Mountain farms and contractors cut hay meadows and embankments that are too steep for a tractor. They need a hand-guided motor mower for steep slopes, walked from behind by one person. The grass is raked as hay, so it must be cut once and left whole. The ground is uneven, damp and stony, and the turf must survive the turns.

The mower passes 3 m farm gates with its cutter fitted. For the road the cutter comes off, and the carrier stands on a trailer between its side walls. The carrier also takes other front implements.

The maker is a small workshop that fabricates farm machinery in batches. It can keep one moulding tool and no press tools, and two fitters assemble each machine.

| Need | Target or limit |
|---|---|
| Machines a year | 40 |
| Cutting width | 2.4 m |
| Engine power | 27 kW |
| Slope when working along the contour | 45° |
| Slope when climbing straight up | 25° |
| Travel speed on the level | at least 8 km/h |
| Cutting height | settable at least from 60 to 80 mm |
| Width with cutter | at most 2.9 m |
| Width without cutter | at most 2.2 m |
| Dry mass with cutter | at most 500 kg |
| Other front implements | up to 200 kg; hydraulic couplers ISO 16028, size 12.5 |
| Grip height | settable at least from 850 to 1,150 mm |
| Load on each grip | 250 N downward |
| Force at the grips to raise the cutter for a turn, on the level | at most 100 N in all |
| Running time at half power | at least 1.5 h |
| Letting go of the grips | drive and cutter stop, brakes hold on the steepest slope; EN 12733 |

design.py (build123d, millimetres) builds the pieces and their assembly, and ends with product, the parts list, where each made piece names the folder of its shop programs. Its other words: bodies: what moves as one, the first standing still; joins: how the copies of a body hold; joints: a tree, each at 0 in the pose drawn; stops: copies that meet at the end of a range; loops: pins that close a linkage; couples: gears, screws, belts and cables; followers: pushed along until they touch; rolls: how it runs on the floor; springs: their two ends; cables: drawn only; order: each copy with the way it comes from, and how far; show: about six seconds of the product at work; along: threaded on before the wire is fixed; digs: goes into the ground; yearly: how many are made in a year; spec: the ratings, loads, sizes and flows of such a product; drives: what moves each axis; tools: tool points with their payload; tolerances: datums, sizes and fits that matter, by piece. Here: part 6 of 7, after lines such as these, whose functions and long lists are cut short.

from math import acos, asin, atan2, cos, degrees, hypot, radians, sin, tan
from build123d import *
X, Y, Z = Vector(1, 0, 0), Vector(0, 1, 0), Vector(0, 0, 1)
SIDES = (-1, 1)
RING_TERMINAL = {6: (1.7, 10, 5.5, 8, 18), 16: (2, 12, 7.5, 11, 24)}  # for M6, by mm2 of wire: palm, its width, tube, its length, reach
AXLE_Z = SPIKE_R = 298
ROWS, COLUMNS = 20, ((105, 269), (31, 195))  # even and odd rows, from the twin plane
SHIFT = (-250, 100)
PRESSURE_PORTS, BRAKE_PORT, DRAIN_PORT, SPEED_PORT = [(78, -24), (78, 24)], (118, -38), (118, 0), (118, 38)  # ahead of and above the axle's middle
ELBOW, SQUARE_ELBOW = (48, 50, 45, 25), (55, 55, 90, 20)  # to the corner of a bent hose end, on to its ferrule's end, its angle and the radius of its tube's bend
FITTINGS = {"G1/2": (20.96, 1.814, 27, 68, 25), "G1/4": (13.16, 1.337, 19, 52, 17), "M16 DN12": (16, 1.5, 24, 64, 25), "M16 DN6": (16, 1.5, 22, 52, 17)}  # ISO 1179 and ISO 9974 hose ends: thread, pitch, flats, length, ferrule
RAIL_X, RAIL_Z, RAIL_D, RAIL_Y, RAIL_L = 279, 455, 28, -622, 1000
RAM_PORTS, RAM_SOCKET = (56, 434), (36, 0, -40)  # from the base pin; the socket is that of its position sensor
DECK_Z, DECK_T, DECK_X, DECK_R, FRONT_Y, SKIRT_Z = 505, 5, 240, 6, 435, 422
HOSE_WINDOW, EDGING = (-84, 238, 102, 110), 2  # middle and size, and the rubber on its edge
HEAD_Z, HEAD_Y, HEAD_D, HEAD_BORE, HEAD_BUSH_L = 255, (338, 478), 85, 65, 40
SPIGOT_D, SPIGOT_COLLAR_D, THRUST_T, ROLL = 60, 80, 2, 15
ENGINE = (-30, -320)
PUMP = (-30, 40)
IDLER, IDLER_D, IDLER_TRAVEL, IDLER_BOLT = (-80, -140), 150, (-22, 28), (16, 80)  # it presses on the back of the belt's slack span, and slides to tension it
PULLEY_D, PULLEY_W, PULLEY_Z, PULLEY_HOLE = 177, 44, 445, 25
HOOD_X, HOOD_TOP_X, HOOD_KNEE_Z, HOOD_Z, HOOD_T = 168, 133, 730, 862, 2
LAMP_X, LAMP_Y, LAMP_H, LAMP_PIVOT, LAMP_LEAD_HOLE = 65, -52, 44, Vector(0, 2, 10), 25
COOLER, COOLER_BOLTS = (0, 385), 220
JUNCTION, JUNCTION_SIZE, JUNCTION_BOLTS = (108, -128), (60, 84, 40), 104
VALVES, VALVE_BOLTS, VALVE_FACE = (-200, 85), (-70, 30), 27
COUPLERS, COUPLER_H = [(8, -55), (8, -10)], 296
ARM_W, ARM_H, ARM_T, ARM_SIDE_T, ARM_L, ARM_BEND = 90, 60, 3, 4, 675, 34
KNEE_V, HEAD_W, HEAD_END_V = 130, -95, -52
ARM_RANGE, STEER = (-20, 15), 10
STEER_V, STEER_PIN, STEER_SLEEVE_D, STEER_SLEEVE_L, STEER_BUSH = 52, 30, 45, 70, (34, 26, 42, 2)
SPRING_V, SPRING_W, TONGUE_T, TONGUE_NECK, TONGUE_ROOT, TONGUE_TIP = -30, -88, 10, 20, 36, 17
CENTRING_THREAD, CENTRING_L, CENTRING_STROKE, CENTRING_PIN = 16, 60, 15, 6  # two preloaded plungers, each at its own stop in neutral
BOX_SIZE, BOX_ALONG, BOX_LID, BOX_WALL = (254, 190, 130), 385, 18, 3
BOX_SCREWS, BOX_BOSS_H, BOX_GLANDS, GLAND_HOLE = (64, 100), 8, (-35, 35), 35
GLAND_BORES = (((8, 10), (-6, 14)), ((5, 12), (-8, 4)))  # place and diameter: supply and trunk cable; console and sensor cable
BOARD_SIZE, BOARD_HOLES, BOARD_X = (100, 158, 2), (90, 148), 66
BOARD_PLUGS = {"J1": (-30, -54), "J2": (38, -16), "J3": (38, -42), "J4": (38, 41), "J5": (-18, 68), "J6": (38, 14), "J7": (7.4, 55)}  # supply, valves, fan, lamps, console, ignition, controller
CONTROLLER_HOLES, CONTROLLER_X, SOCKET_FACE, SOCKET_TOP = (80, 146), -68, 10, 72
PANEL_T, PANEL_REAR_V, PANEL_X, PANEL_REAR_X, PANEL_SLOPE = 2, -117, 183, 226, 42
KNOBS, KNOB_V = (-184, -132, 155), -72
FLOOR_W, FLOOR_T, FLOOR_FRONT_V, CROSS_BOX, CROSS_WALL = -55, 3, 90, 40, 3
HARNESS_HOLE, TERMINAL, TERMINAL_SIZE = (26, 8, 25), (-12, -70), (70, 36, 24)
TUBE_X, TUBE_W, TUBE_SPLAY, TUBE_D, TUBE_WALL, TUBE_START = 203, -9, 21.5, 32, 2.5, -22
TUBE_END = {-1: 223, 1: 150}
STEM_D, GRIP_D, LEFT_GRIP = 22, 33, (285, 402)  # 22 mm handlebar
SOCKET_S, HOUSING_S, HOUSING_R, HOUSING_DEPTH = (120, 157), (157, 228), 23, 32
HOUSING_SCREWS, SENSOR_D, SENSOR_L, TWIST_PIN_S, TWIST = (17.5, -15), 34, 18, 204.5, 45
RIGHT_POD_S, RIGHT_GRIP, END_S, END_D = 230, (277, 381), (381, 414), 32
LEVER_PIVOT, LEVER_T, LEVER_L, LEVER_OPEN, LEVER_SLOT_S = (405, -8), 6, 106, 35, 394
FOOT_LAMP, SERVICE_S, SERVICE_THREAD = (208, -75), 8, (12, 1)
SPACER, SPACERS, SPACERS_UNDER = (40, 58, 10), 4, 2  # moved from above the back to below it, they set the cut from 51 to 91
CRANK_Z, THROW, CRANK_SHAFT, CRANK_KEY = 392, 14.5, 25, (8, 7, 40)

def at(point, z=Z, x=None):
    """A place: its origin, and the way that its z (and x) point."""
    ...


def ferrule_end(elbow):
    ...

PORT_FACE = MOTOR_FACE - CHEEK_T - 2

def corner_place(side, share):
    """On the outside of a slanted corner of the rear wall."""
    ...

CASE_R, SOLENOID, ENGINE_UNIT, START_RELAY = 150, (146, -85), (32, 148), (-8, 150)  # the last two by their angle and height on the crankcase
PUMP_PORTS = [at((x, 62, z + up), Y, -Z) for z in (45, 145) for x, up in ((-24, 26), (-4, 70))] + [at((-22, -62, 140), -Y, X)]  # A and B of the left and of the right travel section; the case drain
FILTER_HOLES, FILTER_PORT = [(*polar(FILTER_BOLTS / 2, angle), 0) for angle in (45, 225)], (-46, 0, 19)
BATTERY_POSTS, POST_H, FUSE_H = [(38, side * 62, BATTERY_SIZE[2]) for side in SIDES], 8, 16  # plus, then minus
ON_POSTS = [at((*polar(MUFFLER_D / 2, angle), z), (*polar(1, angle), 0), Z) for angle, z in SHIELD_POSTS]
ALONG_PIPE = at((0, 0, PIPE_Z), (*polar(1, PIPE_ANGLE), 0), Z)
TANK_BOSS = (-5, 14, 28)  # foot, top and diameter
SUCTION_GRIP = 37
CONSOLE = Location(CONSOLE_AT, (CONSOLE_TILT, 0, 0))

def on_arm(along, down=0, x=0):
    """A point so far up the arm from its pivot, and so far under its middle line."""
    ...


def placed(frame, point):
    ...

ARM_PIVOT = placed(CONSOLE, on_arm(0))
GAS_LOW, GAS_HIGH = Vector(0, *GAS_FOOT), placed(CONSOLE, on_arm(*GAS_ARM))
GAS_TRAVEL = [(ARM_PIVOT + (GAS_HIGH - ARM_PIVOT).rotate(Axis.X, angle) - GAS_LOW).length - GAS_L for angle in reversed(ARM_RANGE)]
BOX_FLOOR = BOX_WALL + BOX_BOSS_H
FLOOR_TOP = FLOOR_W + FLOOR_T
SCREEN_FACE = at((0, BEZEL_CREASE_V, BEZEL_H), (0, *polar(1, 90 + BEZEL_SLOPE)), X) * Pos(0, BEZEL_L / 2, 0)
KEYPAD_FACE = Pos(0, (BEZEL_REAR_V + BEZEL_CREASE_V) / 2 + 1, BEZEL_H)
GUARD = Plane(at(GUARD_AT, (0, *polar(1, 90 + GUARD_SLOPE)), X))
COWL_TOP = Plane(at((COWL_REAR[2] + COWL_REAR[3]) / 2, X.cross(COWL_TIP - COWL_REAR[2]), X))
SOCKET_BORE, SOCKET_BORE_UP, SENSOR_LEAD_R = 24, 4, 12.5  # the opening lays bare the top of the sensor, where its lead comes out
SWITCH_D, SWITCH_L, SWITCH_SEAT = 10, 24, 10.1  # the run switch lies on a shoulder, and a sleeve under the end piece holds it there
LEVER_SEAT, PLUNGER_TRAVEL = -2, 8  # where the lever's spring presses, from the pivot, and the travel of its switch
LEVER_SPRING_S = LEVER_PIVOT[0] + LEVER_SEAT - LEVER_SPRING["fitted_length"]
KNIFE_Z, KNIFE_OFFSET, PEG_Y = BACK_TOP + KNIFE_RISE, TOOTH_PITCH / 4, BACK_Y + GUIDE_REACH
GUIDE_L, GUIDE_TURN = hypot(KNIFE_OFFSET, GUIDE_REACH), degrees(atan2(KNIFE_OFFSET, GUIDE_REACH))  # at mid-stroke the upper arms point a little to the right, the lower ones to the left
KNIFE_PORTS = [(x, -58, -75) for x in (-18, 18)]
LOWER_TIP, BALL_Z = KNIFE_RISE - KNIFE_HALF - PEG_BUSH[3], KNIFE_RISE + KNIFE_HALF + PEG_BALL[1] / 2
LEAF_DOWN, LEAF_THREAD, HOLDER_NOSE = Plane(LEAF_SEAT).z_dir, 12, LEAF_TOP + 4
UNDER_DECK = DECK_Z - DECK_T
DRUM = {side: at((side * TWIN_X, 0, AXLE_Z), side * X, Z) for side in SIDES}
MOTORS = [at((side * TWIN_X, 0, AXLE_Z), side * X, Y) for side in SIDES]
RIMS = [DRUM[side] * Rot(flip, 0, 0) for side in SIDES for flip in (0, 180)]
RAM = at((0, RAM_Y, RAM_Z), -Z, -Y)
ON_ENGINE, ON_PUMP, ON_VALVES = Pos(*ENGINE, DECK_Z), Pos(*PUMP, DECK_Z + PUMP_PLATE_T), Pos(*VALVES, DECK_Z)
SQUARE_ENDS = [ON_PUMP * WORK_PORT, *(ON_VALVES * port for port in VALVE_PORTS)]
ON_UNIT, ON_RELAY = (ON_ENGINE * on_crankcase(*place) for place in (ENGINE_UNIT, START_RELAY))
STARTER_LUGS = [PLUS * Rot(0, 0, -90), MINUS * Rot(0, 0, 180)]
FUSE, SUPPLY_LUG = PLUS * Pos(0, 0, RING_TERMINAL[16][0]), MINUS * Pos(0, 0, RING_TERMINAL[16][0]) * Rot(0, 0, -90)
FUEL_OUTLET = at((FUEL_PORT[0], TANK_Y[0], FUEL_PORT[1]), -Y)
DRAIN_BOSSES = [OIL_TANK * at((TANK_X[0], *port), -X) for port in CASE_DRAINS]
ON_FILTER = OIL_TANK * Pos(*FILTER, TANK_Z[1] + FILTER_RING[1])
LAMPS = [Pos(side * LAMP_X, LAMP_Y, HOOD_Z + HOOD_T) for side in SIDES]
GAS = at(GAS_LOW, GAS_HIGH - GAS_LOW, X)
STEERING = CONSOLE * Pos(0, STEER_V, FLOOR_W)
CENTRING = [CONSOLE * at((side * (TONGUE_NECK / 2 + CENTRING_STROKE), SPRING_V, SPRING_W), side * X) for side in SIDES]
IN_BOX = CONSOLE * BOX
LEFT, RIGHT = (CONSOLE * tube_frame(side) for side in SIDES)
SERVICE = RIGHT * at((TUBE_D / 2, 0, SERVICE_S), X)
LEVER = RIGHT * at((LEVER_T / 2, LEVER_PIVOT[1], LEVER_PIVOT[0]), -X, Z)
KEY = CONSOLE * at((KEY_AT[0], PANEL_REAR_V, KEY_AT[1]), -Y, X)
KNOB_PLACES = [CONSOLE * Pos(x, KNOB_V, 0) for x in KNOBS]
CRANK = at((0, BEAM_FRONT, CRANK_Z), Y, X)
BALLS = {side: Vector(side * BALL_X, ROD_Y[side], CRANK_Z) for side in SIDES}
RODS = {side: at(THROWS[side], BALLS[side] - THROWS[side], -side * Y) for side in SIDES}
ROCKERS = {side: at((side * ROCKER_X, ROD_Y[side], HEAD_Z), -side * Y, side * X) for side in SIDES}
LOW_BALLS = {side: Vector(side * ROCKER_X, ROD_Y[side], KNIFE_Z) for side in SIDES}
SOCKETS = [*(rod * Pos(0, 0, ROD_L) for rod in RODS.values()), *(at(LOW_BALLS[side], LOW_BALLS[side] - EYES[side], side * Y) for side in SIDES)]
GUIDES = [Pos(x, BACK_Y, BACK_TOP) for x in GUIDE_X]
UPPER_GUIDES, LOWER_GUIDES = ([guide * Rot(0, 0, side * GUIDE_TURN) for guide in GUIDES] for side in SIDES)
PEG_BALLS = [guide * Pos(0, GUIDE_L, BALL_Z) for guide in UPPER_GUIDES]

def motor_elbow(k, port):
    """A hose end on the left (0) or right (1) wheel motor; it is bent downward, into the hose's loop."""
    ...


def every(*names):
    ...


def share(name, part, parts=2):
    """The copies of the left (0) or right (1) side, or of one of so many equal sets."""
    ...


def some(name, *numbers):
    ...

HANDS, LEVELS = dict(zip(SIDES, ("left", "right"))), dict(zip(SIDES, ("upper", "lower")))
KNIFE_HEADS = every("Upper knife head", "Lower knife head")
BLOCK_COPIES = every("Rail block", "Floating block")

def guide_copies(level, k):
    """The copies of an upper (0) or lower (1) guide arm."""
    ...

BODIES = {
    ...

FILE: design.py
    "arm": every("Arm side", "Arm top", "Arm bottom", "Pivot sleeve", "Pivot bush", "Steering sleeve", "Steering bush", "Centring nut", "Centring jam nut", "Centring plunger", "Steering sensor", "Sensor screw", "Electrics box", "Box lid", "Box screw",
                 "Sealing washer", "Upper cable entry", "Lower cable entry", "Lid screw", "Controller", "Power board") + some("Gas spring lug", 3, 4) + every("Clinch nut")[12:] + ["Gas spring pad-2", "Gas spring pin-2", "Gas spring nut-2"] + every("Tapping screw")[:8],
    **{f"{hand} centring pin": [f"Centring pin-{k}"] for k, hand in enumerate(HANDS.values(), 1)},
    "gas spring rod": ["Gas spring rod-1"],
    "gas spring tube": ["Gas spring tube-1"],
    "console": every("Console tray", "Cross tube", "Steering pin", "Tongue", "Tube gusset", "Front wall", "Left tube", "Right tube", "Service socket", "Service cap", "Left stem", "Left pod", "Left grip", "Panel", "Panel post", "Post screw", "Bezel", "Display", "Screen",
                     "Keypad", "Potentiometer", "Potentiometer nut", "Key switch", "Key switch nut", "Blanking plug", "Foot lamp", "Console grommet", "Console terminal", "Terminal screw", "Guard bar", "Guard trim", "Cowl", "Cowl screw", "Cowl nut",
                     "Grip socket", "Grip housing", "Housing screw", "Socket screw", "Locking screw", "Sensor set screw", "Grip bush", "Grip sensor") + ["Lamp nut-3", "Shaft washer-3", "Shaft bolt-3"] + every("Tapping screw")[8:],
    **{f"knob {k}": [f"Knob-{k}", f"Potentiometer shaft-{k}"] for k in (1, 2, 3)},
    "key": every("Ignition key", "Key ring", "Spare key", "Tag ring", "Chain link", "Key tag"),
    "speed grip": every("Twist shaft", "Grip sensor rotor", "Twist pin", "Right pod", "Trigger", "Large pod screw", "Small pod screw", "Right grip", "End piece", "End set screw", "Lever pin", "Lever spring", "Lever switch", "Switch sleeve",
                        "Grip shim", "Grip circlip"),
    "lever": ["Lever-1"],
    "plunger": ["Switch plunger-1"],
    "bar": every("Bar beam", "Bar leg", "Inner leg", "Bar back", "Skid", "Skid spacer", "Skid screw", "Skid nut", "Spigot plate", "Spigot", "Spigot cap", "Centre bolt", "Motor plate", "Left rocker pin", "Right rocker pin", "Rocker inner ring",
                 "Left hoop", "Right hoop", "Knife motor", "Crank guard", "Crank guard bolt", "Guide pin", "Guide shim", "Guide washer", "Guide bolt") + some("Flange screw", 3, 4) + some("Shaft washer", 5, 6) + some("Shaft bolt", 5, 6),
    "crank": every("Knife shaft", "Crank key", "Crank washer", "Eccentric", "Bearing inner ring") + ["Shaft washer-4", "Shaft bolt-4"],
    **{f"{hand} rod": [copy for name in ("Bearing outer ring", "Rod head", "Rod circlip", "Push rod", "Rod end", "Adjuster", "Rod nut") for copy in share(name, k)] + [f"Socket nut-{k + 1}", f"Ball socket-{k + 1}"] for k, hand in enumerate(HANDS.values())},
    **{f"{hand} rocker": [f"Rocker-{n}", f"Rocker outer ring-{n}", f"Rocker circlip-{n}", *some("Ball stud", n, n + 2)] for n, hand in enumerate(HANDS.values(), 1)},
    **{f"{hand} link": [f"Ball socket-{n + 2}", f"Socket nut-{n + 2}", f"Knife eye-{n}"] for n, hand in enumerate(HANDS.values(), 1)},
    **{f"{level} knife": [copy for name in ("Knife back", "Knife peg", "Knife head bolt", "Knife head dowel", "Knife eye ball", "Eye bolt", "Eye nut", "Blade", "Blade screw") for copy in share(name, k)] + [KNIFE_HEADS[k]]
       + every("Peg ball") * (level == "upper") for k, level in enumerate(LEVELS.values())},
    **{f"{level} guide {k + 1}": guide_copies(n, k) for n, level in enumerate(LEVELS.values()) for k in range(len(GUIDES))},
}


def joined(how, *sets):
    """Each set is a copy and the copies that are joined to it."""
    return [[copy, base, how] for base, others in sets for copy in others]


def pairs(how, first, second):
    return [[a, b, how] for a, b in zip(first, second)]


JOINS = [
    # MAG fillet welds on steel, TIG on aluminium and stainless steel; the weld nuts are projection welded
    *joined("weld", ("Deck-1", every("Rear wall", "Deck rib", "Skirt gusset", "Bulkhead", "Head web", "Tension lug", "Tank bearer", "Battery frame", "Arm bracket") + some("Weld nut", 1, 2, 3, 4) + ["Gas spring pad-1"]),
            ("Gas spring pad-1", some("Gas spring lug", 1, 2)), *((wall, every("Head web", "Stop arm")) for wall in every("Bulkhead")), ("Head tube-1", every("Head flange")), ("Bulkhead-1", every("Cylinder lug")),
            ("Deck rib-1", some("Weld nut", 5, 6)), ("Deck rib-2", some("Weld nut", 7, 8)), ("Guard hanger-1", every("Weld nut")[8:]), ("Axle beam-1", every("Axle cheek", "Axle lug")),
            ("Muffler shell-1", every("Muffler top", "Muffler baffle", "Muffler bottom", "Inlet pipe", "Muffler foot", "Muffler stay", "Shield stay", "Shield post")), ("Muffler bottom-1", every("Tail pipe", "Muffler foot")), ("Muffler top-1", every("Lifting eye")),
            ("Exhaust bellows-1", every("Inlet pipe", "Exhaust pipe")), ("Exhaust pipe-1", every("Exhaust flange")),
            *((side, every("Arm top", "Arm bottom", "Pivot sleeve")) for side in every("Arm side")), ("Steering sleeve-1", every("Arm top", "Arm bottom")),
            ("Gas spring pad-2", some("Gas spring lug", 3, 4) + every("Arm bottom")), ("Console tray-1", every("Cross tube", "Steering pin", "Tongue", "Front wall", "Tube gusset", "Left tube", "Right tube")), ("Cross tube-1", every("Steering pin")),
            ("Left tube-1", every("Left stem") + share("Tube gusset", 0)), ("Right tube-1", share("Tube gusset", 1)),
            ("Cowl-1", every("Guard bar")), ("Bar beam-1", every("Bar leg", "Inner leg", "Spigot plate", "Motor plate", "Left rocker pin", "Right rocker pin", "Left hoop", "Right hoop")), ("Bar back-1", every("Bar leg", "Inner leg")),
            ("Spigot plate-1", every("Spigot")),
            ("Tank floor-1", every("Tank cover", "Tank end", "Fuel tank end", "Surge baffle") + some("Tank foot", 1, 2)), ("Tank cover-1", every("Tank end", "Fuel tank end") + ["Filler neck-1", "Tank boss-1"]),
            ("Fuel boss-1", every("Fuel tank end", "Fuel pick-up")),
            ("Oil tank floor-1", every("Oil tank cover", "Suction wall", "Oil tank side", "Oil baffle") + every("Tank foot")[2:] + ["Tank boss-3"]), ("Suction wall-1", every("Suction stub", "Oil baffle") + every("Tank boss")[4:]),
            ("Oil tank cover-1", every("Suction wall", "Oil tank side", "Filter ring") + ["Filler neck-2", "Tank boss-2"]), ("Oil tank side-1", ["Oil baffle-1", "Tank boss-4"])),
    *pairs("weld", every("Rim disc"), every("Rim barrel")), *pairs("weld", every("Rim lip"), every("Rim barrel")), *pairs("weld", every("Centring nut"), every("Arm side")),
    *joined("overmould", *((tyre, share("Spike", k, 4)) for k, tyre in enumerate(every("Tyre")))),
    *pairs("overmould", every("Tyre"), every("Rim barrel")), *pairs("glue", every("Tyre wall"), every("Tyre")),
    # adhesive tape under type plate, trim, display and keypad; grip glue in the grips
    *joined("glue", ("Rear wall-1", every("Type plate")), ("Guard bar-1", every("Guard trim")), ("Bezel-1", every("Display", "Keypad")), ("Left stem-1", every("Left grip")), ("Twist shaft-1", every("Right grip"))),
    *joined("press", ("Head tube-1", every("Head bush")), ("Pivot sleeve-1", every("Pivot bush")), ("Steering sleeve-1", every("Steering bush")), ("Grip housing-1", every("Grip bush")),
            ("End piece-1", every("Lever pin")), ("Arm bottom-1", every("Clinch nut")[12:]), ("Front wall-1", every("Cowl nut")),
            ("Left hood side-1", some("Clinch nut", 1, 2, 3, 7, 8, 11)), ("Right hood side-1", some("Clinch nut", 4, 5, 6, 9, 10, 12)),
            ("Bar back-1", every("Guide pin")), *((head, share("Knife head dowel", k)) for k, head in enumerate(KNIFE_HEADS)),
            *((back, share("Knife peg", k) + share("Knife head dowel", k)) for k, back in enumerate(every("Knife back"))), *((hub, share("Guide bush", k, 2 * len(GUIDES))) for k, hub in enumerate(every("Leaf holder", "Guide arm")))),
    *pairs("press", every("Rocker outer ring"), every("Rocker")), *pairs("press", every("Peg bush", "Peg cup", "Peg ring"), every("Guide arm", "Guide leaf", "Peg cup")), *pairs("press", every("Knob"), every("Potentiometer shaft")),
    *pairs("press", every("Bearing inner ring"), every("Eccentric")), *pairs("press", every("Bearing outer ring"), every("Rod head")),
    *pairs("snap", every("Blanking plug", "Console grommet", "Lamp grommet", "Deck edging", "Hood edging", "Upper cable entry", "Lower cable entry"),
           every("Panel", "Console tray", "Hood top", "Deck", "Left hood side", "Right hood side", "Arm bottom", "Arm bottom")),
    *pairs("snap", every("Rod circlip", "Rocker circlip", "Grip circlip"), every("Rod head", "Rocker", "Twist shaft")),
    *joined("clamp", ("Suction hose-1", every("Suction clip", "Suction stub", "Pump"))),
    ["Left pod-1", "Left stem-1", "clamp"], ["Right pod-1", "Twist shaft-1", "clamp"],
    *pairs("linked", every("Key ring", "Tag ring", "Chain link", "Key tag"), every("Ignition key", "Key ring", "Tag ring", "Chain link")), ["Spare key-1", "Key ring-1", "linked"],
]


def way_of(frame, way=Z):
    return placed(frame, way) - frame.position


def hinge(name, on, moves, point, axis, **more):
    return {"name": name, "type": "hinge", "on": on, "moves": moves, "at": point, "axis": axis, **more}


def slide(name, on, moves, point, axis, travel, **more):
    return {"name": name, "type": "slide", "on": on, "moves": moves, "at": point, "axis": axis, "range": travel, **more}


STROKE = THROW * (HEAD_Z - KNIFE_Z) / (CRANK_Z - HEAD_Z)
PEGS = {"upper": [ball.position for ball in PEG_BALLS], "lower": [placed(guide, (0, GUIDE_L, LOWER_TIP)) for guide in LOWER_GUIDES]}
JOINTS = [
    slide("axle shift", "chassis", "axle", (0, 0, RAIL_Z), Y, SHIFT),  # forward to balance the bar for turning; back to load its skids, on which it also parks
    *(hinge(f"{hand} drum", "axle", f"{hand} drum", DRUM[side].position, X) for side, hand in HANDS.items()),
    hinge("engine", "chassis", "engine shaft", (*ENGINE, PULLEY_Z), Z),
    hinge("pump", "chassis", "pump shaft", (*PUMP, PULLEY_Z), Z),
    hinge("idler", "chassis", "idler", (*IDLER, PULLEY_Z + PULLEY_W / 2), Z),
    hinge("implement roll", "chassis", "bar", (0, sum(HEAD_Y) / 2, HEAD_Z), Y, range=(-ROLL, ROLL), holds_by="load"),  # the ground turns it, by the skids
    hinge("knife crank", "bar", "crank", CRANK.position, Y),
    *(hinge(f"{hand} rocker", "bar", f"{hand} rocker", ROCKERS[side].position, Y) for side, hand in HANDS.items()),
    *(hinge(f"{hand} rod", f"{hand} rocker", f"{hand} rod", BALLS[side], Y) for side, hand in HANDS.items()),  # a ball joint, which the crank's bearing keeps in one plane
    *({"name": f"{hand} link", "type": "ball", "on": f"{hand} rocker", "moves": f"{hand} link", "at": LOW_BALLS[side], "axis": X} for side, hand in HANDS.items()),
    *(hinge(f"{level} guide {k}", "bar", f"{level} guide {k}", guide.position, Z) for level in LEVELS.values() for k, guide in enumerate(GUIDES, 1)),
    *(hinge(f"{level} knife", f"{level} guide 1", f"{level} knife", PEGS[level][0], Z) for level in LEVELS.values()),
    hinge("handle height", "chassis", "arm", ARM_PIVOT, X, range=ARM_RANGE, holds_by=["Gas spring rod-1", "Gas spring tube-1"]),
    hinge("gas spring foot", "chassis", "gas spring rod", GAS_LOW, X),
    slide("gas spring stroke", "gas spring rod", "gas spring tube", GAS_HIGH, way_of(GAS), GAS_TRAVEL, holds_by=["Gas spring rod-1", "Gas spring tube-1"]),
    hinge("steering", "arm", "console", STEERING.position, way_of(CONSOLE), range=(-STEER, STEER), holds_by="hand"),
    *(slide(f"{hand} centring pin", "arm", f"{hand} centring pin", place.position, -way_of(place), (-CENTRING_STROKE, 0)) for hand, place in zip(HANDS.values(), CENTRING)),
    hinge("speed grip", "console", "speed grip", placed(RIGHT, (0, 0, TWIST_PIN_S)), way_of(RIGHT), range=(-TWIST, TWIST), holds_by="hand"),
    hinge("run lever", "speed grip", "lever", placed(LEVER, (0, 0, LEVER_T / 2)), way_of(LEVER), range=(0, LEVER_OPEN), holds_by="hand"),
    slide("run switch", "speed grip", "plunger", placed(RIGHT, (0, 0, LEVER_SPRING_S)), way_of(RIGHT), (-PLUNGER_TRAVEL, 0)),
    *(hinge(f"knob {k}", "console", f"knob {k}", place.position, way_of(place), range=(-135, 135), holds_by=[f"Potentiometer-{k}", f"Potentiometer shaft-{k}"]) for k, place in enumerate(KNOB_PLACES, 1)),
    hinge("key", "console", "key", KEY.position, way_of(KEY), range=(-70, 0), holds_by=["Key switch-1", "Ignition key-1"]),
]


def put(copies, way=None, travel=None, **more):
    step = {"put": [copies] if isinstance(copies, str) else list(copies), **more}
    return step if way is None else {**step, "from": way, "travel": travel}


def group(name, *steps):
    return {"group": name, "steps": list(steps)}


UP, DOWN, BACKWARD = way_of(CONSOLE), -way_of(CONSOLE), way_of(CONSOLE, -Y)
UNDER_ARM = way_of(IN_BOX)


def section(k):
    out = way_of(RIMS[k])
    return group(f"section {k + 1}", put(f"Rim barrel-{k + 1}"), put(f"Rim disc-{k + 1}", -out, 30), put(f"Rim lip-{k + 1}", out, 30),
                 put(share("Spike", k, 4), -out, 320), put(f"Tyre-{k + 1}", in_place="poured"),  # the rubber is pressed and cured round rim and spikes in a mould
                 put(f"Tyre wall-{k + 1}", -out, 20))


def drum_steps(k):
    out, n = SIDES[k] * X, k + 1
    return [put([f"Wheel motor-{n}", f"Wheel shaft-{n}"], out, 60), put(share("Motor screw", k), out, 60), put(some("Large hose end", 2 * n - 1, 2 * n) + share("Small hose end", k), -out, 20),
            put(f"Hub key-{n}", Z, 20), put(f"Hub-{n}", out, 100), put(f"Hub washer-{n}", out, 20), put(f"Hub bolt-{n}", out, 60),
            section(2 * k + 1), put(f"@section {2 * k + 2}", out, 350), section(2 * k), put(f"@section {2 * k + 1}", out, 50), put(share("Wheel washer", k), out, 350), put(share("Wheel bolt", k), out, 350)]


def knife(k):
    n, face = k + 1, SIDES[k] * Z
    return group(f"knife {n}", put(f"Knife back-{n}"), put(share("Knife peg", k), -face, 20), put(share("Blade", k), face, 20), put(share("Blade screw", k), face, 20))


def guide_steps(level, k):
    """The arm is built aside, and lowered over its pin."""
    n, name, (under, over) = k + 1, f"guide {level}.{k + 1}", guide_copies(level, k)[-2:]
    down = way_of(UPPER_GUIDES[k], LEAF_DOWN)
    own = [put(f"Guide arm-{n}"), put(f"Peg bush-{n}", Z, 20)] if level else [
        put(f"Leaf holder-{n}"), put(f"Guide leaf-{n}", down, 20), put(share("Leaf bolt", k, len(GUIDES)), down, 20), put(f"Peg cup-{n}", -Z, 20), put([f"Peg ring-{n}", f"Peg ball-{n}"], -Z, 20),
        group(f"pressure screw {n}", put(f"Pressure screw-{n}"), put(f"Pressure nut-{n}", -Z, 30)), put(f"@pressure screw {n}", Z, 30)]
    return [group(name, *own, put(under, -Z, 20), put(over, Z, 20)), put(f"@{name}", Z, 62 if level else 32)]


def link_steps(k):
    n, outward, back = k + 1, way_of(SOCKETS[k + 2]), -SIDES[k] * Z
    return [group(f"link {n}", put([f"Knife eye-{n}", f"Knife eye ball-{n}"]), put(f"Socket nut-{n + 2}", outward, 40), put([f"Ball socket-{n + 2}", f"Ball stud-{n + 2}"], outward, 40)), put(f"@link {n}", -Z, 80),
            put(KNIFE_HEADS[k], path=[back * 30, Y * 250]), put(share("Knife head dowel", k), back, 30), put(share("Knife head bolt", k), back, 30), put(f"Eye bolt-{n}", -Z, 60), put(f"Eye nut-{n}", Z, 30)]


def rod(k):
    n, side = k + 1, SIDES[k]
    out, inner = way_of(RODS[side]), -side * Y
    return group(f"rod {n}", put(f"Push rod-{n}"), put(f"Rod end-{2 * n - 1}", -out, 40), put(f"Rod end-{2 * n}", out, 40),
                 group(f"rod head {n}", put(f"Rod head-{n}"), put([f"Bearing outer ring-{n}", f"Bearing inner ring-{n}"], inner, 30), put(f"Rod circlip-{n}", inner, 10), put(f"Eccentric-{n}", inner, 30)),
                 put(f"@rod head {n}", -out, 60),
                 put(f"Rod nut-{n}", out, 40), put(f"Adjuster-{n}", out, 40), put(f"Socket nut-{n}", out, 40), put([f"Ball socket-{n}", f"Ball stud-{n}"], out, 30),
                 group(f"rocker {n}", put(f"Rocker-{n}"), put([f"Rocker outer ring-{n}", f"Rocker inner ring-{n}"], inner, 40), put(f"Rocker circlip-{n}", inner, 10)), put(f"@rocker {n}", -Z, 30))


ORDER = [
    # the chassis is welded and coated
    put("Deck-1"), put(some("Weld nut", 1, 2, 3, 4), -Z, 20), put("Rear wall-1", -Y, 30),
    *(step for n in (1, 2) for step in (group(f"rib {n}", put(f"Deck rib-{n}"), put(some("Weld nut", 2 * n + 3, 2 * n + 4), Z, 20)), put(f"@rib {n}", -Z, 100))),
    put(every("Bulkhead", "Skirt gusset"), -Z, 100), put("Head web-1", -Z, 330), put(every("Cylinder lug"), -Y, 30), put(every("Stop arm"), Y, 280),
    put(["Gas spring pad-1", *every("Tension lug", "Tank bearer", "Battery frame")], Z, 30), put(some("Gas spring lug", 1, 2), Z, 30), put(every("Arm bracket"), Z, 30),
    group("head", put("Head tube-1"), put("Head flange-1", Y, 60), put("Head bush-1", -Y, 50), put("Head bush-2", Y, 50)), put("@head", Y, 200), put("Head collar-1", -Y, 20),
    put(share("Head bolt", 0), Y, 40), put(share("Head bolt", 1), -Y, 40),
    *(put(share("Head nut", k, 4), path=[(0, back, 0), (side * 50, 0, 0), (0, 0, -300)]) for k, (back, side) in enumerate((back, side) for back in (-20, 24) for side in SIDES)),
    put(every("Buffer nut"), Y, 50), put(every("Roll buffer"), -Z, 40), put("Type plate-1", way_of(corner_place(-1, 0.5)), 10), put("Deck edging-1", Z, 20),
    *(step for k, side in enumerate(SIDES) for step in (put(f"Guide rail-{k + 1}", side * X, 20), put(share("Rail screw", k), side * X, 60), put(share("Rail nut", k), -side * X, 20))),
    group("hanger", put("Guard hanger-1"), put(some("Weld nut", 9, 10), Z, 20), put(every("Weld nut")[10:], Y, 20)), put("@hanger", -Z, 100), put(every("Rear screw"), -Y, 30),
    # power unit
    put("Junction box-1", Z, 30), put(every("Junction bolt"), Z, 50),
    put("Pump plate-1", Z, 20), put(every("Plate washer"), Z, 10), put(every("Plate bolt"), Z, 40), group("tensioner", put("Tension screw-1"), put("Tension nut-1", X, 50)), put("@tensioner", -X, 40), put("Idler slide-1", Z, 30),
    put(every("Engine", "Crankshaft", "Engine shroud", "Fan screen", "Screen ring", "Engine control unit", "Start relay", "Oil cap", "Air cleaner", "Cleaner latch", "Rain cap", "Hose clip", "Intake hose"), Z, 220), put(every("Engine bolt"), -Z, 40),
    put(every("Pump", "Pump shaft"), Z, 100), put(some("Flange screw", 1, 2), Z, 40), put(every("Pulley key"), X, 20), put(every("Engine pulley", "Pump pulley"), -Z, 60),
    put(some("Shaft washer", 1, 2), -Z, 20), put(some("Shaft bolt", 1, 2), -Z, 30), put("Belt-1", in_place="wound"),  # it is endless, and is laid over the pulleys before the idler is in
    group("idler", put(every("Idler wheel", "Idler hub")), put("Idler spacer-1", Z, 20)), put("@idler", -Z, 80), put("Idler bolt-1", -Z, 90),
    put(some("Large hose end", 5, 6, 7, 8), Y, 20), put("Large hose end-9", -Y, 20), put("Square hose end-1", -X, 20),
    group("suction", put("Suction hose-1"), put("Suction clip-1", X, 30), put("Suction clip-2", Z, 30)), put("@suction", path=[(0, 0, -SUCTION_GRIP - 1), (150, 0, 0)]),
    put(every("Valve block", "Oil cooler", "Battery"), Z, 350), put(every("Deck bolt")[:4], -Z, 30), put(every("Battery rod"), Z, 350),
    put(every("Battery strap", "Starter lug"), Z, 30), put(every("Main fuse", "Supply lug"), Z, 30), put(every("Battery nut", "Plus bolt", "Minus bolt"), Z, 30),
    group("left hood side", put("Left hood side-1"), put(some("Clinch nut", 1, 2, 3), Z, 10), put(some("Clinch nut", 7, 8), -Z, 10), put("Clinch nut-11", Y, 10), put("Hood edging-1", -X, 10)), put("@left hood side", Z, 380),
    *(put(f"Square hose end-{n}", path=[(25, 0, 0), (0, ahead, 0), (35, 0, 0), (0, 0, 400)]) for n, ahead in ((2, 220), (3, 100))),
    group("right hood side", put("Right hood side-1"), put(some("Clinch nut", 4, 5, 6), Z, 10), put(some("Clinch nut", 9, 10), -Z, 10), put("Clinch nut-12", Y, 10), put("Hood edging-2", X, 10)), put("@right hood side", Y, 520), put(some("Hood bolt", 1, 2, 4, 5), -Z, 110),
    *(put(f"Hood bolt-{n}", path=[(0, 0, -30), (-side * 50, 0, 0), (0, 0, -300)]) for n, side in zip((3, 6), SIDES)),
    group("fuel tank", put("Tank floor-1"), put(some("Tank foot", 1, 2), -Z, 20), put("Tank end-1", Y, 20),
          group("fuel outlet", put("Fuel tank end-1"), put("Fuel boss-1", -Y, 20), put("Fuel pick-up-1", Y, 20)), put("@fuel outlet", -Y, 160), put(every("Surge baffle"), Z, 40), put("Tank cover-1", (1, 0, 1), 40),
          put(["Tank boss-1", "Filler neck-1"], Z, 20), put(["Breather-1", "Filler cap-1"], Z, 30), put("Fuel fitting-1", -Y, 20)), put("@fuel tank", X, 200),
    group("oil tank", put("Oil tank floor-1"), put(every("Tank foot")[2:], -Z, 20), put("Suction wall-1", -X, 20), put("Oil baffle-1", X, 200), put("Oil tank side-1", X, 20), put("Oil tank cover-1", Z, 40),
          put(["Suction stub-1", *every("Tank boss")[4:]], -X, 20), put("Tank boss-3", Y, 20), put("Tank boss-4", X, 20), put(["Tank boss-2", "Filler neck-2", "Filter ring-1"], Z, 20), put(["Breather-2", "Filler cap-2"], Z, 30),
          put(every("Pump drain end", "Motor drain end"), -X, 20), put("Drain plug-1", Y, 20), put("Sight glass-1", X, 20), put("Oil filter-1", Z, 200), put(every("Filter screw"), Z, 40)), put("@oil tank", X, 200),
    put(every("Deck bolt")[4:] + every("Tank bolt"), -Z, 30),
    group("hood top", put("Hood top-1"), put(every("Lamp", "Lamp lens", "Lamp pivot"), Z, 30), put(some("Lamp nut", 1, 2), -Z, 30), put("Lamp grommet-1", Z, 10)), put("@hood top", Z, 120), put(every("Hood screw"), -Y, 20),
    put(every("Corner cap"), -Y, 80), put(every("Cap sleeve"), Z, 25), put(every("Cap screw") + some("Hood bolt", 7, 8), Z, 40),
    # handle arm with its electrics
    group("arm", put("Arm bottom-1"), put(every("Clinch nut")[12:], -UNDER_ARM, 10), put("Arm side-1", -X, 20), put("Arm side-2", X, 20), put("Arm top-1", UP, 30), put("Pivot sleeve-1", X, 120), put("Steering sleeve-1", UP, 90),
          put("Gas spring pad-2", UNDER_ARM, 20), put(some("Gas spring lug", 3, 4), UNDER_ARM, 20), put("Centring nut-1", -X, 20), put("Centring nut-2", X, 20), put("Pivot bush-1", -X, 30), put("Pivot bush-2", X, 30), put("Steering bush-1", UP, 30), put("Steering bush-2", DOWN, 30),
          put("Steering sensor-1", UP, 70), put(every("Sensor screw"), UP, 70)),
    put(every("Gas spring rod", "Gas spring tube"), way_of(GAS), 60), put("Gas spring pin-1", -X, 45), put("Gas spring nut-1", X, 20),
    put("@arm", way_of(GAS), 300), put("Arm pin-1", -X, 150), put("Pin nut-3", X, 30), put("Gas spring pin-2", -X, 45), put("Gas spring nut-2", X, 20),
    put("Electrics box-1", UNDER_ARM, 30), put(every("Sealing washer", "Upper cable entry", "Lower cable entry"), UNDER_ARM, 130), put(every("Box screw"), UNDER_ARM, 130),
    put(every("Controller", "Power board"), UNDER_ARM, 130), put(every("Tapping screw")[:8], UNDER_ARM, 130),
    put("Box lid-1", UNDER_ARM, 20), put(every("Lid screw"), UNDER_ARM, 40),

    # console
    group("console", put("Console tray-1"), put("Cross tube-1", UP, 40), put("Steering pin-1", DOWN, 60), put("Tongue-1", UP, 60), put(every("Tube gusset"), UP, 50),
          group("front wall", put("Front wall-1"), put(every("Cowl nut"), way_of(CONSOLE, -COWL_TOP.z_dir), 10)), put("@front wall", UP, 40), put(every("Left tube", "Right tube"), UP, 30),
          put("Left stem-1", way_of(LEFT), 40), put("Service socket-1", way_of(SERVICE), 20), put("Service cap-1", way_of(SERVICE), 20), put("Console grommet-1", UP, 20),
          put("Foot lamp-1", DOWN, 20), put(["Lamp nut-3", "Console terminal-1"], UP, 60), put(every("Terminal screw"), UP, 60), put("Left pod-1", way_of(LEFT), 190), put("Left grip-1", way_of(LEFT), 130),
          group("speed grip", put("Grip housing-1"), put("Grip bush-1", -way_of(RIGHT), 50), put("Grip bush-2", way_of(RIGHT), 30), put("Twist shaft-1", way_of(RIGHT), 90), put("Grip shim-1", -way_of(RIGHT), 30),
                put("Grip circlip-1", -way_of(RIGHT), 30), put("Twist pin-1", way_of(RIGHT, -Y), 40),
                put(every("Grip sensor", "Grip sensor rotor"), -way_of(RIGHT), 30), put("Sensor set screw-1", DOWN, 20), put("Grip socket-1", -way_of(RIGHT), 20), put(every("Housing screw"), -way_of(RIGHT), 50),
                put(every("Lever switch", "Switch plunger"), way_of(RIGHT), 50), put("Switch sleeve-1", way_of(RIGHT), 30), put(every("Right pod", "Trigger", "Large pod screw", "Small pod screw"), way_of(RIGHT), 180), put("Right grip-1", way_of(RIGHT), 130),
                put("End piece-1", way_of(RIGHT), 20), put("End set screw-1", DOWN, 20), put("Lever spring-1", way_of(RIGHT), 50), put("Lever-1", way_of(RIGHT), 40), put("Lever pin-1", way_of(RIGHT, X), 40)),
          put("@speed grip", way_of(RIGHT), 50), put("Socket screw-1", UP, 30), put("Locking screw-1", DOWN, 30),
          group("panel", put("Panel-1"), put(every("Panel post"), DOWN, 20), put(some("Post screw", 1, 2, 3, 4), UP, 20), put(every("Potentiometer", "Potentiometer shaft"), DOWN, 30), put(every("Potentiometer nut"), UP, 30),
                put(every("Knob"), UP, 30), put("Bezel-1", UP, 30), put(every("Tapping screw")[8:], DOWN, 20), put(every("Display", "Screen"), way_of(CONSOLE * SCREEN_FACE), 30), put("Keypad-1", UP, 20),
                put(every("Key switch", "Ignition key", "Blanking plug"), BACKWARD, 60), put("Key switch nut-1", -BACKWARD, 50), put(["Key tag-1", "Spare key-1"], DOWN, 20),
                put("Key ring-1", in_place="threaded"), put("Tag ring-1", in_place="threaded"), *(put(link, in_place="opened") for link in every("Chain link"))),
          put("@panel", UP, 70), put(some("Post screw", 5, 6, 7, 8), DOWN, 20),
          group("cowl", put("Cowl-1"), put("Guard bar-1", way_of(CONSOLE, GUARD.z_dir), 20), put("Guard trim-1", way_of(CONSOLE, -GUARD.y_dir), 120)),
          put("@cowl", way_of(CONSOLE, GUARD.y_dir), 150), put(every("Cowl screw"), way_of(CONSOLE, COWL_TOP.z_dir), 20)),
    put("@console", UP, 100), put("Shaft washer-3", DOWN, 20), put("Shaft bolt-3", DOWN, 30),
    *(step for n, side in enumerate(SIDES, 1) for step in (put([f"Centring plunger-{n}", f"Centring pin-{n}"], side * X, 60), put(f"Centring jam nut-{n}", side * X, 40))),
    # exhaust
    group("muffler", put("Muffler shell-1"), put("Muffler baffle-1", -Z, 140), put("Muffler bottom-1", -Z, 20), put("Muffler top-1", Z, 20), put("Tail pipe-1", -Z, 90), put("Muffler foot-1", -Z, 20), put("Lifting eye-1", Z, 20),
          put("Shield stay-1", X, 20), put("Muffler stay-1", (1, 1, 0), 40), *(put(copy, way_of(ALONG_PIPE), 40) for copy in every("Inlet pipe", "Exhaust bellows", "Exhaust pipe")), put("Exhaust flange-1", -Z, 20),
          *(put(copy, way_of(post), 20) for copy, post in zip(every("Shield post"), ON_POSTS)), put("Shield-1", Z, 420), put(share("Shield screw", 0), -Y, 20),
          *(put(copy, way_of(post), 20) for copy, post in zip(share("Shield screw", 1), ON_POSTS))),
    put("Exhaust gasket-1", -Y, 200), put("@muffler", -Y, 200), put(every("Exhaust bolt"), path=[(0, 0, 25), (0, -160, 0)]), put(share("Muffler bolt", 0), -Z, 20), put(share("Muffler bolt", 1), Z, 20),
    # axle and drums
    put(BLOCK_COPIES[::2], Y, 660), put(BLOCK_COPIES[1::2], Y, 280), put(some("Block shim", 1, 2), -X, 20), put(some("Block shim", 3, 4), X, 20),
    put(every("Cylinder barrel", "Cylinder rod"), -Y, 70), put("Cylinder pin-1", X, 80), put("Pin nut-1", -X, 30),
    group("axle", put("Axle beam-1"), put("Axle cheek-1", -X, 20), put("Axle cheek-2", X, 20), put(every("Axle lug"), -Y, 20)), put("@axle", -Z, 200),
    put(share("Block screw", 0), -X, 40), put(share("Block screw", 1), X, 40),
    put("Cylinder pin-2", X, 80), put("Pin nut-2", -X, 30),
    *drum_steps(0), *drum_steps(1), put("Belly guard-1", -Y, 900), put(every("Guard screw"), -Z, 30),
    # cutter bar
    group("bar", put("Bar beam-1"), put("Bar leg-1", -X, 20), put("Bar leg-2", X, 20), put(every("Inner leg"), (0, -1, -1), 80), put("Bar back-1", -Z, 20), put("Spigot plate-1", -Y, 20), put("Spigot-1", -Y, 20),
          put(every("Motor plate", "Left rocker pin", "Right rocker pin"), Y, 120), put(every("Left hoop", "Right hoop"), Y, 30),
          *(put(share("Skid spacer", k, SPACERS), -Y, 70) for k in range(SPACERS_UNDER - 1, -1, -1)), *(put(share("Skid spacer", k, SPACERS), -Y, 70) for k in range(SPACERS_UNDER, SPACERS)),
          put(every("Guide pin"), -Z, 90), put(share("Guide shim", 0), Z, 65), *(step for k in range(len(GUIDES)) for step in guide_steps(1, k)), *(step for k in (1, 0) for step in (knife(k), put(f"@knife {k + 1}", path=[(0, 0, 25), (0, 200, 0)]))),
          put(share("Guide shim", 1), Z, 35), *(step for k in range(len(GUIDES)) for step in guide_steps(0, k)), put(every("Guide washer"), Z, 10), put(every("Guide bolt"), Z, 30),
          put(every("Knife motor", "Knife shaft"), -Y, 80), put(some("Flange screw", 3, 4), -Y, 40), put("Crank washer-1", Y, 60), put("Crank key-1", X, 20),
          rod(0), put("@rod 1", path=[(0, 55, 0), (0, 0, 420)]), rod(1), put("@rod 2", path=[(0, 35, 0), (0, 0, 420)]), put(some("Shaft washer", 4, 5, 6), Y, 20), put(some("Shaft bolt", 4, 5, 6), Y, 30),
          *link_steps(0), *link_steps(1), put("Crank guard-1", Y, 30), put(every("Crank guard bolt"), Y, 20),
          put(every("Skid"), -Z, 40), put(every("Skid screw"), -Z, 100), put(every("Skid nut"), Z, 30), put("Thrust washer-2", -Y, 240)),
    put("@bar", Y, 260), put("Thrust washer-1", -Y, 20), put("Spigot cap-1", -Y, 20), put("Centre bolt-1", -Y, 50),
]


def cable(d, *route, start=None, end=None, finish="black rubber"):
    """A route is a body's name, followed by the points that ride on that body; at a place instead of a point, the cable runs along its z. start and end are the ways that it runs at its ends."""
    points, held, body = [], {0: start, -1: end}, "chassis"
    for item in route:
        if isinstance(item, str):
            body = item
        elif isinstance(item, Location):
            held[len(points)] = way_of(item)
            points.append((body, item.position))
        else:
            points.append((body, Vector(item)))
    legs = [(b - a) / (b - a).length ** 0.5 for (_, a), (_, b) in zip(points, points[1:])]
    ways = [legs[0], *(a + b for a, b in zip(legs, legs[1:])), legs[-1]]
    for k, way in held.items():
        ways[k] = way or ways[k]
    return {"d": d, "finish": finish, "through": [[body, point, Vector(way).normalized()] for (body, point), way in zip(points, ways)]}


def along(frame, *points):
    return [placed(frame, point) for point in points]


def mirrored(side, *points):
    return [(side * x, y, z) for x, y, z in points]


def socket(column, row):
    """One of the junction box's twelve sockets."""
    return Pos(JUNCTION[0] + 20 * column, JUNCTION[1] + 20 * (row - 1.5), DECK_Z + JUNCTION_SIZE[2])


def window(column, row):
    """Down through the deck, in one of sixteen lanes."""
    return at((HOSE_WINDOW[0] + 24 * (column - 1.5), HOSE_WINDOW[1] + 26 * (row - 1.5), UNDER_DECK), -Z)


def wheel_port(k, port):
    """The ferrule of a hose end on the left (0) or right (1) wheel motor, or its sensor's socket."""
    if port in PRESSURE_PORTS:
        return motor_elbow(k, port) * ferrule_end(ELBOW) * Rot(180, 0, 0)
    return MOTORS[k] * Pos(*port, PORT_FACE - (0 if port == SPEED_PORT else FITTINGS["G1/4"][3]))


def pump_port(k):
    """The ferrule of a hose end on the pump."""
    return ON_PUMP * PUMP_PORTS[k] * ferrule_end(ELBOW)


def square_port(k, way=1):
    """The ferrule of a square hose end; a hose is listed from it (1) or to it (-1)."""
    return SQUARE_ENDS[k] * ferrule_end(SQUARE_ELBOW) * at((0, 0, 0), way * Z)


def tank_port(k, way=1):
    """The ferrule of a case drain's hose end on the oil tank; a hose is listed from it (1) or to it (-1)."""
    return DRAIN_BOSSES[k] * at((0, 0, TANK_BOSS[1] + FITTINGS["M16 DN6" if k else "M16 DN12"][3]), way * Z)


def valve_port(y, z, way=1):
    """On the valve block's inner face; a hose leaves it (1) or arrives at it (-1)."""
    return at((VALVES[0] + VALVE_FACE, y, z), way * X)


def out_of_box(gland, bore):
    """Straight through a bore of one of the box's two cable entries, and in a quarter turn down (0) or up (1) the arm."""
    x, y, way, r = GLAND_BORES[gland][bore][0], BOX_GLANDS[gland], SIDES[gland], 44
    return [*(IN_BOX * at((x, y, z), -Z) for z in (BOX_WALL + 6, -ARM_T - 2)), IN_BOX * at((x, y + way * r, -ARM_T - 2 - r), way * Y)]


def down_the_arm(x, bore):
    """From the electrics box into the arm, and out of it ahead of the gas spring's lugs."""
    return [*out_of_box(0, bore), *along(CONSOLE, on_arm(140, 0, x), on_arm(70, 42, x))]


def plug(name):
    x, y = BOARD_PLUGS[name]
    return IN_BOX * Pos(BOARD_X + x, y, BOX_FLOOR + BOARD_SIZE[2] + 8)


def controller_port(y):
    return IN_BOX * at((CONTROLLER_X + SOCKET_FACE, y, BOX_FLOOR + SOCKET_TOP - 10), X)


def lug_end(lug, wire):
    tube, _, reach = RING_TERMINAL[wire][2:]
    return lug * at((reach, 0, tube / 2), X)


def terminal(side, k):
    """One of the eight sockets on a side of the console's terminal: four below, from the rear, and four above."""
    return CONSOLE * at((TERMINAL[0] + side * TERMINAL_SIZE[0] / 2, TERMINAL[1] + 9 * (k % 4 - 1.5), FLOOR_TOP + 7 + 10 * (k // 4)), side * X)


def through_handle(side, k, lane, *beyond):
    """From the console's terminal into the open front end of a handle tube."""
    return ["console", terminal(side, k), *along(CONSOLE, *mirrored(side, (80, -46, -38 + lane), (130, 5, -20 + lane), (160, 42, -2 + lane))), *along(RIGHT if side > 0 else LEFT, (0, 2 + lane, TUBE_START - 14), *beyond)]


GLAND_LOW, GLAND_HIGH = BOX_GLANDS
HOSES = [
    # two closed loops of compact hose DN12 (least radius 90), from the lower travel pump to the left wheel motor and from the upper to the right; under the deck each line hangs in a loop that is long enough for the whole shift
    cable(19, pump_port(0), (-63, 224, 486), (-57, 218, 411), (14, 163, 288), "axle", (-15, 91, 219), (-110, 54, 208), wheel_port(0, PRESSURE_PORTS[0])),
    cable(19, pump_port(1), (-66, 246, 495), (-60, 239, 406), (25, 186, 297), "axle", (14, 133, 228), (-58, 91, 199), wheel_port(0, PRESSURE_PORTS[1])),
    cable(19, pump_port(2), (-60, 234, 568), (-97, 281, 446), (-73, 296, 295), "axle", (12, 190, 216), (149, 93, 203), wheel_port(1, PRESSURE_PORTS[0])),
    cable(19, pump_port(3), (-73, 258, 596), (-71, 278, 519), (-71, 264, 322), "axle", (0, 168, 226), (113, 97, 222), wheel_port(1, PRESSURE_PORTS[1])),
    # brake lines
    cable(10, valve_port(140, 570), (-126, 165, 557), window(0, 0), (-107, 207, 367), (-80, 205, 266), "axle", (-126, 125, 257), wheel_port(0, BRAKE_PORT)),
    cable(10, valve_port(140, 630), (-103, 182, 599), window(1, 1), (-103, 266, 348), (-63, 236, 221), "axle", (76, 203, 221), wheel_port(1, BRAKE_PORT)),
    # the case drains of pumps and wheel motors go straight to the tank, past valves, cooler and filter
    cable(19, pump_port(4), (26, -129, 660), tank_port(0, -1)),
    cable(12, tank_port(1), (37, 107, 578), (-32, 102, 543), (-99, 141, 559), (-119, 201, 547), window(0, 1), (-121, 290, 384), (-63, 254, 260), "axle", (-97, 161, 237), wheel_port(0, DRAIN_PORT)),
    cable(12, tank_port(2), (-24, 125, 663), (-86, 167, 609), window(1, 0), (-120, 255, 326), (-21, 300, 214), "axle", (141, 161, 273), wheel_port(1, DRAIN_PORT)),
    # shift cylinder
    cable(12, valve_port(110, 580), (-99, 149, 572), window(2, 0), (-83, 167, 407), (-122, 68, 361), (-125, -74, 376), RAM * at((RAM_PORTS[1], 35, 0), -Y)),
    cable(12, valve_port(110, 615), (-117, 144, 595), window(0, 2), (-96, 257, 422), RAM * at((RAM_PORTS[0], 35, 0), -Y)),
    # work and charge line to the valves; back through the cooler to the filter in the tank
    cable(19, square_port(0), square_port(1, -1)),
    cable(10, ON_PUMP * at((-41, 8, 252), -X), (-94, 51, 764), (-150, 79, 694), valve_port(82, 685, -1)),
    cable(19, square_port(2), at((-120, COOLER[1] - 25, 742), Y)),
    cable(24, at((120, COOLER[1] - 25, 742), -Y), (116, 215, 751), (78, -75, 747), (110, -195, 825), ON_FILTER * at(FILTER_PORT, X)),
    # from the couplers over the hood to the knife motor, in a loop that is long enough to keep the least radius through the whole roll
    cable(19, ON_VALVES * Pos(*COUPLERS[0], COUPLER_H), (-164, 50, 882), (-96, 102, 914), (13, 206, 860), (24, 436, 801), "bar", (22, 521, 561), CRANK * at(KNIFE_PORTS[1], Y)),
    cable(19, ON_VALVES * Pos(*COUPLERS[1], COUPLER_H), (-163, 96, 883), (-94, 152, 914), (-3, 247, 858), (-3, 447, 790), "bar", (-18, 518, 561), CRANK * at(KNIFE_PORTS[0], Y)),
    # fuel line, round the front of the engine, over the idler's slide and away from the exhaust; the crankcase's breather
    cable(11, placed(FUEL_OUTLET, (0, 0, 40)), (185, -670, 537), (139, -664, 524), (109, -606, 515), (156, -400, 530), (150, -271, 527), (71, -188, 516), (-18, -150, 529), (-90, -150, 534), (-235, -206, 521),
          (-323, -233, 574), (-348, -228, 684), placed(ON_ENGINE, (-320, 32, 225)), start=-Y, end=-Y),
    cable(5, ON_ENGINE * at((0, -CASE_R, 70), -Y), (-66, -530, 570), (-89, -576, 543), (-110, -580, DECK_Z + 3), finish="grey plastic"),
]

# Electrics. All rails are 12 V, from the battery (30 Ah) and the engine's alternator (50 A), unless named otherwise.
#   starter, 150 A:       battery plus and minus, 16 mm2, to the starter and the crankcase. The solenoid (30 A) is switched from the starter's own stud by the engine's start relay and fuse
#   main, 40 A fuse:      supply cable, 2 x 6 mm2, from the fuse on the plus post and from the minus post to the keyed 50 A plug J1 of the power board; 25 A at most
#   key, F1 5 A:          J5 and console cable to the key switch; back to controller (J7), display and keypad (CAN) and the three relay coils, 1.3 A
#   stop circuit:         the key's start position pulls in the run relay K3, which then holds itself through the stop button. The button drops it until the key is turned again.
#                         Behind K3 and the button, the run lever's first contact feeds the coil of the valve relay K1. No software lies in either path
#   ignition, F5 7.5 A:   second pole of K3, J6, trunk cable and junction box to the engine's control unit: spark, injectors, fuel pump and governor, 5.5 A. Stop button and key stop the engine
#   valves, F2 10 A:      K1 and J2 to the controller's output stage, whose 2 A outputs drive, by trunk cable and junction box, four pump coils (drums), the brake valve, the shift valve,
#                         the knife valve and the auxiliary valve. Without current the pumps centre, the brakes close and the knives stop
#   fan, F3 10 A:         relay K2, switched by the controller on oil temperature; J3, trunk cable and junction box, 7 A
#   lamps, F4 5 A:        J5 to the lamp button in the left pod and the foot lamp; J4, trunk cable and junction box to the two front lamps, 3 A
#   sensors, 5 V 0.1 A:   regulator U1; grip angle, shift rocker, the run lever's second contact and three knobs (engine speed, knife speed, top speed) by the console cable, steering sensor by its own lead,
#                         two drum speeds, the cylinder's position and oil temperature by the junction box; all to inputs of the controller
#   CAN:                  the controller sends the first knob's engine speed to the governor, which needs no choke. It calls for the start relay only while both contacts of the run lever are open,
#                         and shuts its outputs when they disagree
TRUNK_FORK, CONSOLE_FORK = out_of_box(0, 1)[0] * Pos(0, 0, -14), out_of_box(1, 0)[0] * Pos(0, 0, -14)  # where the leads from the board enter the sheaths
SHEATH_END = at((80, 100, 712), (0.7, -1, 0.2))  # where the minus core leaves the supply cable
LEADS = [
    cable(9, lug_end(STARTER_LUGS[0], 16), (100, 54, 689), (118, -40, 690), (141, -148, 681), (149, -242, 640), (128, -343, 619), ON_ENGINE * at((SOLENOID[0], SOLENOID[1] + 24, 112), -Y), finish="red rubber"),
    cable(9, lug_end(STARTER_LUGS[1], 16), (20, 242, 692), (16, 147, 689), (20, 13, 666), (29, -100, 642), placed(ON_ENGINE, (51, 141, 140)), end=(-0.3, -1, 0)),
    cable(5, lug_end(SUPPLY_LUG, 6), (91, 236, 693), (72, 178, 709), (69, 145, 712), SHEATH_END),
    cable(10, "arm", plug("J1"), *along(IN_BOX, (63, -60, 92), (28, -80, 120), (-10, -81, 87)), *down_the_arm(22, 0), "chassis", (32, -600, 560), (36, -520, 535), (100, -478, 520), (140, -400, 515), (150, -230, 567), (152, -113, 627),
          (134, -11, 691), (108, 54, 712), SHEATH_END * Rot(180, 0, 0), FUSE * at((-24, -12, FUSE_H - 4), Y)),
    # trunk cable: the controller's outputs and inputs, and the fan, lamp and ignition rails
    cable(14, "arm", controller_port(GLAND_LOW), TRUNK_FORK, *down_the_arm(-14, 1), "chassis", (-28, -610, 570), (10, -520, 545), (100, -478, 545), (142, -400, 548), (140, -290, 560), (120, -225, 535),
          at((JUNCTION[0] + 12, JUNCTION[1] - JUNCTION_SIZE[1] / 2, DECK_Z + 25), Y)),
    *(cable(5, "arm", plug(name), *along(IN_BOX, (60, y, 76), (8, GLAND_LOW + lane, 60)), TRUNK_FORK) for name, y, lane in (("J3", -28, 12), ("J6", 0, 19), ("J4", 18, 26))),
    *(cable(6, "arm", plug(name), *along(IN_BOX, (40, y, 100), (-35, y, 116)), IN_BOX * at((CONTROLLER_X - 7, y, BOX_FLOOR + SOCKET_TOP), -Z)) for name, y in (("J2", -18), ("J7", 44))),
    # console cable: the controller's inputs and CAN, and the key, stop and lamp circuits
    cable(9, "arm", controller_port(GLAND_HIGH), CONSOLE_FORK),
    cable(8, "arm", plug("J5"), *along(IN_BOX, (27, 52, 51)), CONSOLE_FORK),
    cable(12, "arm", CONSOLE_FORK, *out_of_box(1, 0),
          *along(CONSOLE, on_arm(ARM_L - 30, 0, 30), (32, STEER_V, HEAD_W - 5)), "console", CONSOLE * Pos(*HARNESS_HOLE[:2], FLOOR_W + 1), *along(CONSOLE, (21, -14, -20)),
          CONSOLE * at((TERMINAL[0] + 22, TERMINAL[1] + 10, FLOOR_TOP + TERMINAL_SIZE[2]), (-0.3, -1, -0.6))),
    cable(4, "arm", controller_port(GLAND_HIGH - 16), placed(IN_BOX, (-35, 23, 68)), *out_of_box(1, 1),
          *along(CONSOLE, on_arm(ARM_L - 30, 10, -30), (-32, STEER_V, HEAD_W - 18), (-8, SPRING_V + 12, HEAD_W - 19)), end=BACKWARD),
    # junction box to pump coils, valves, fan, lamps, engine and sensors
    cable(5, socket(-1, 3), (85, -92, 561), ON_PUMP * at((78, -72, 90), -X)),
    cable(5, socket(-1, 2), (96, -60, 653), ON_PUMP * at((78, -72, 190), -X)),
    cable(5, socket(-1, 0), (89, -159, 564), (71, -157, 612), (-128, -96, 622), ON_PUMP * at((-78, -72, 90), X)),
    cable(5, socket(-1, 1), (23, -77, 661), (-39, -91, 695), (-130, -106, 717), ON_PUMP * at((-78, -72, 190), X)),
    cable(9, socket(0, 0), (106, -154, 561), (92, -125, 596), (18, -70, 607), (-142, -71, 581), at((VALVES[0], VALVES[1] - 90, 560), Y)),
    cable(6, socket(1, 3), (128, -91, 561), (128, 86, 687), (93, 210, 702), (39, 291, 700), at((25, COOLER[1] - 72, 669), -Z)),
    *(cable(5, socket(column, 3 - column), (70 + 20 * column, -98, 700), (20 + 3 * side, -70, 760), (5 * side, LAMP_Y, HOOD_Z - 30), Pos(4 * side, LAMP_Y, HOOD_Z + 3), placed(lamp, (-side * 30, 0, LAMP_H - 16)), end=side * X)
      for column, side, lamp in zip((0, 1), SIDES, LAMPS)),
    cable(8, socket(1, 0), (126, -165, 563), ON_UNIT * at((-32, 0, 10), X)),
    cable(4, ON_UNIT * at((0, 42, 10), Y), ON_RELAY * at((0, -16, 14), Y)),
    cable(4, ON_RELAY * at((0, 16, 20), Y), ON_ENGINE * at((SOLENOID[0] + 17, SOLENOID[1] + 17, 150), (-0.5, -1, 0))),
    cable(5, socket(0, 1), (90, -126, 575), (-45, -40, 580), (-92, 9, 568), (-137, 122, 557), (-135, 229, 549), window(0, 3), (-126, 307, 369), (-147, 279, 235), "axle", (-203, 162, 221), wheel_port(0, SPEED_PORT)),
    cable(5, socket(0, 2), (95, -107, 573), (-41, -52, 585), (-86, -12, 550), (-141, 126, 545), (-136, 249, 559), window(1, 3), (-80, 297, 464), RAM * at(RAM_SOCKET, Z)),
    cable(5, socket(1, 1), (108, -110, 582), (-50, -18, 556), (-92, 21, 549), (-132, 113, 540), (-125, 220, 560), window(1, 2), (-100, 312, 344), (57, 299, 259), "axle", (184, 194, 280), wheel_port(1, SPEED_PORT)),
    # console terminal to display, keys, knobs, key switch, foot lamp, service socket and both handles
    cable(6, "console", *along(CONSOLE, (-15, TERMINAL[1] + 10, FLOOR_TOP + TERMINAL_SIZE[2]), (-15, -19, 10)), placed(CONSOLE * SCREEN_FACE, (-15, -25, -11)), start=UP),
    cable(4, "console", placed(CONSOLE, (15, TERMINAL[1] - 10, FLOOR_TOP + TERMINAL_SIZE[2])), placed(CONSOLE * KEYPAD_FACE, (15, 0, -9)), start=UP, end=UP),
    *(cable(4, "console", terminal(-1, k), *along(CONSOLE, (x + 28, KNOB_V + dv, -40), (x, KNOB_V, -PANEL_T - 12)), end=UP) for k, dv, x in zip((2, 0), (8, -4), KNOBS)),
    cable(4, "console", terminal(1, 4), *along(CONSOLE, (90, -80, -24)), CONSOLE * at((KNOBS[2] - 12, KNOB_V, -PANEL_T - 7), X)),
    cable(6, "console", terminal(1, 1), *along(CONSOLE, (75, -60, -43), (132, -50, -37)), placed(KEY, (0, 0, -42)), end=BACKWARD),
    cable(4, "console", terminal(1, 5), *along(CONSOLE, (120, -52, -26), (190, -58, -18), (*FOOT_LAMP, FLOOR_W + 13)), end=DOWN),
    cable(3, *through_handle(1, 6, 9, (4, 9, TUBE_START + 4), (11, 0, SERVICE_S))),
    cable(4, *through_handle(-1, 3, 0, (0, 2, 10), (0, 0, 130), (0, 0, TUBE_END[-1] + 16), (0, -4, TUBE_END[-1] + 29), (0, -STEM_D / 2, TUBE_END[-1] + 30)), end=DOWN),
    cable(4, *through_handle(1, 7, 5, (0, 7, 10), (0, 8, 110), (0, 11, TUBE_END[1] - 4), (0, SENSOR_LEAD_R, HOUSING_S[0]))),
    cable(3, *through_handle(1, 3, -4, (0, -1.5, 10), (0, -0.8, HOUSING_S[0])), "speed grip", *along(RIGHT, (0, -0.8, RIGHT_POD_S + 12), (0, -5, RIGHT_POD_S + 23), (0, -STEM_D / 2, RIGHT_POD_S + 24)), end=DOWN),
    cable(3, *through_handle(1, 2, 1, (0, 2.5, 10), (0, 2.3, HOUSING_S[0])), "speed grip", *along(RIGHT, (0, 2.3, RIGHT_POD_S + 24), (0, 0, LEVER_SPRING_S - SWITCH_L))),
    # Bowden cable that frees the gas spring
    cable(5, "speed grip", placed(RIGHT, (0, -30, RIGHT_POD_S + 18)), "console", *along(RIGHT, (0, -44, 205), (0, -52, 140), (12, -66, 60)), *along(CONSOLE, (150, 20, -85)),
          "arm", *along(CONSOLE, (ARM_W / 2 + 14, KNEE_V - 20, HEAD_W), on_arm(ARM_L - 100, 0, ARM_W / 2 + 6), on_arm(230, 10, ARM_W / 2 + 4)), "gas spring rod", *along(GAS, (40, 0, 120), (16, 0, 52)), start=-way_of(RIGHT), end=-way_of(GAS)),
]
ROW_STEP = radians(360 / ROWS) * SPIKE_R

product = {
    "name": "Hydrostatic slope mower on spiked drums, 27 kW, with a 2.4 m double-knife bar",
    "yearly": 40,
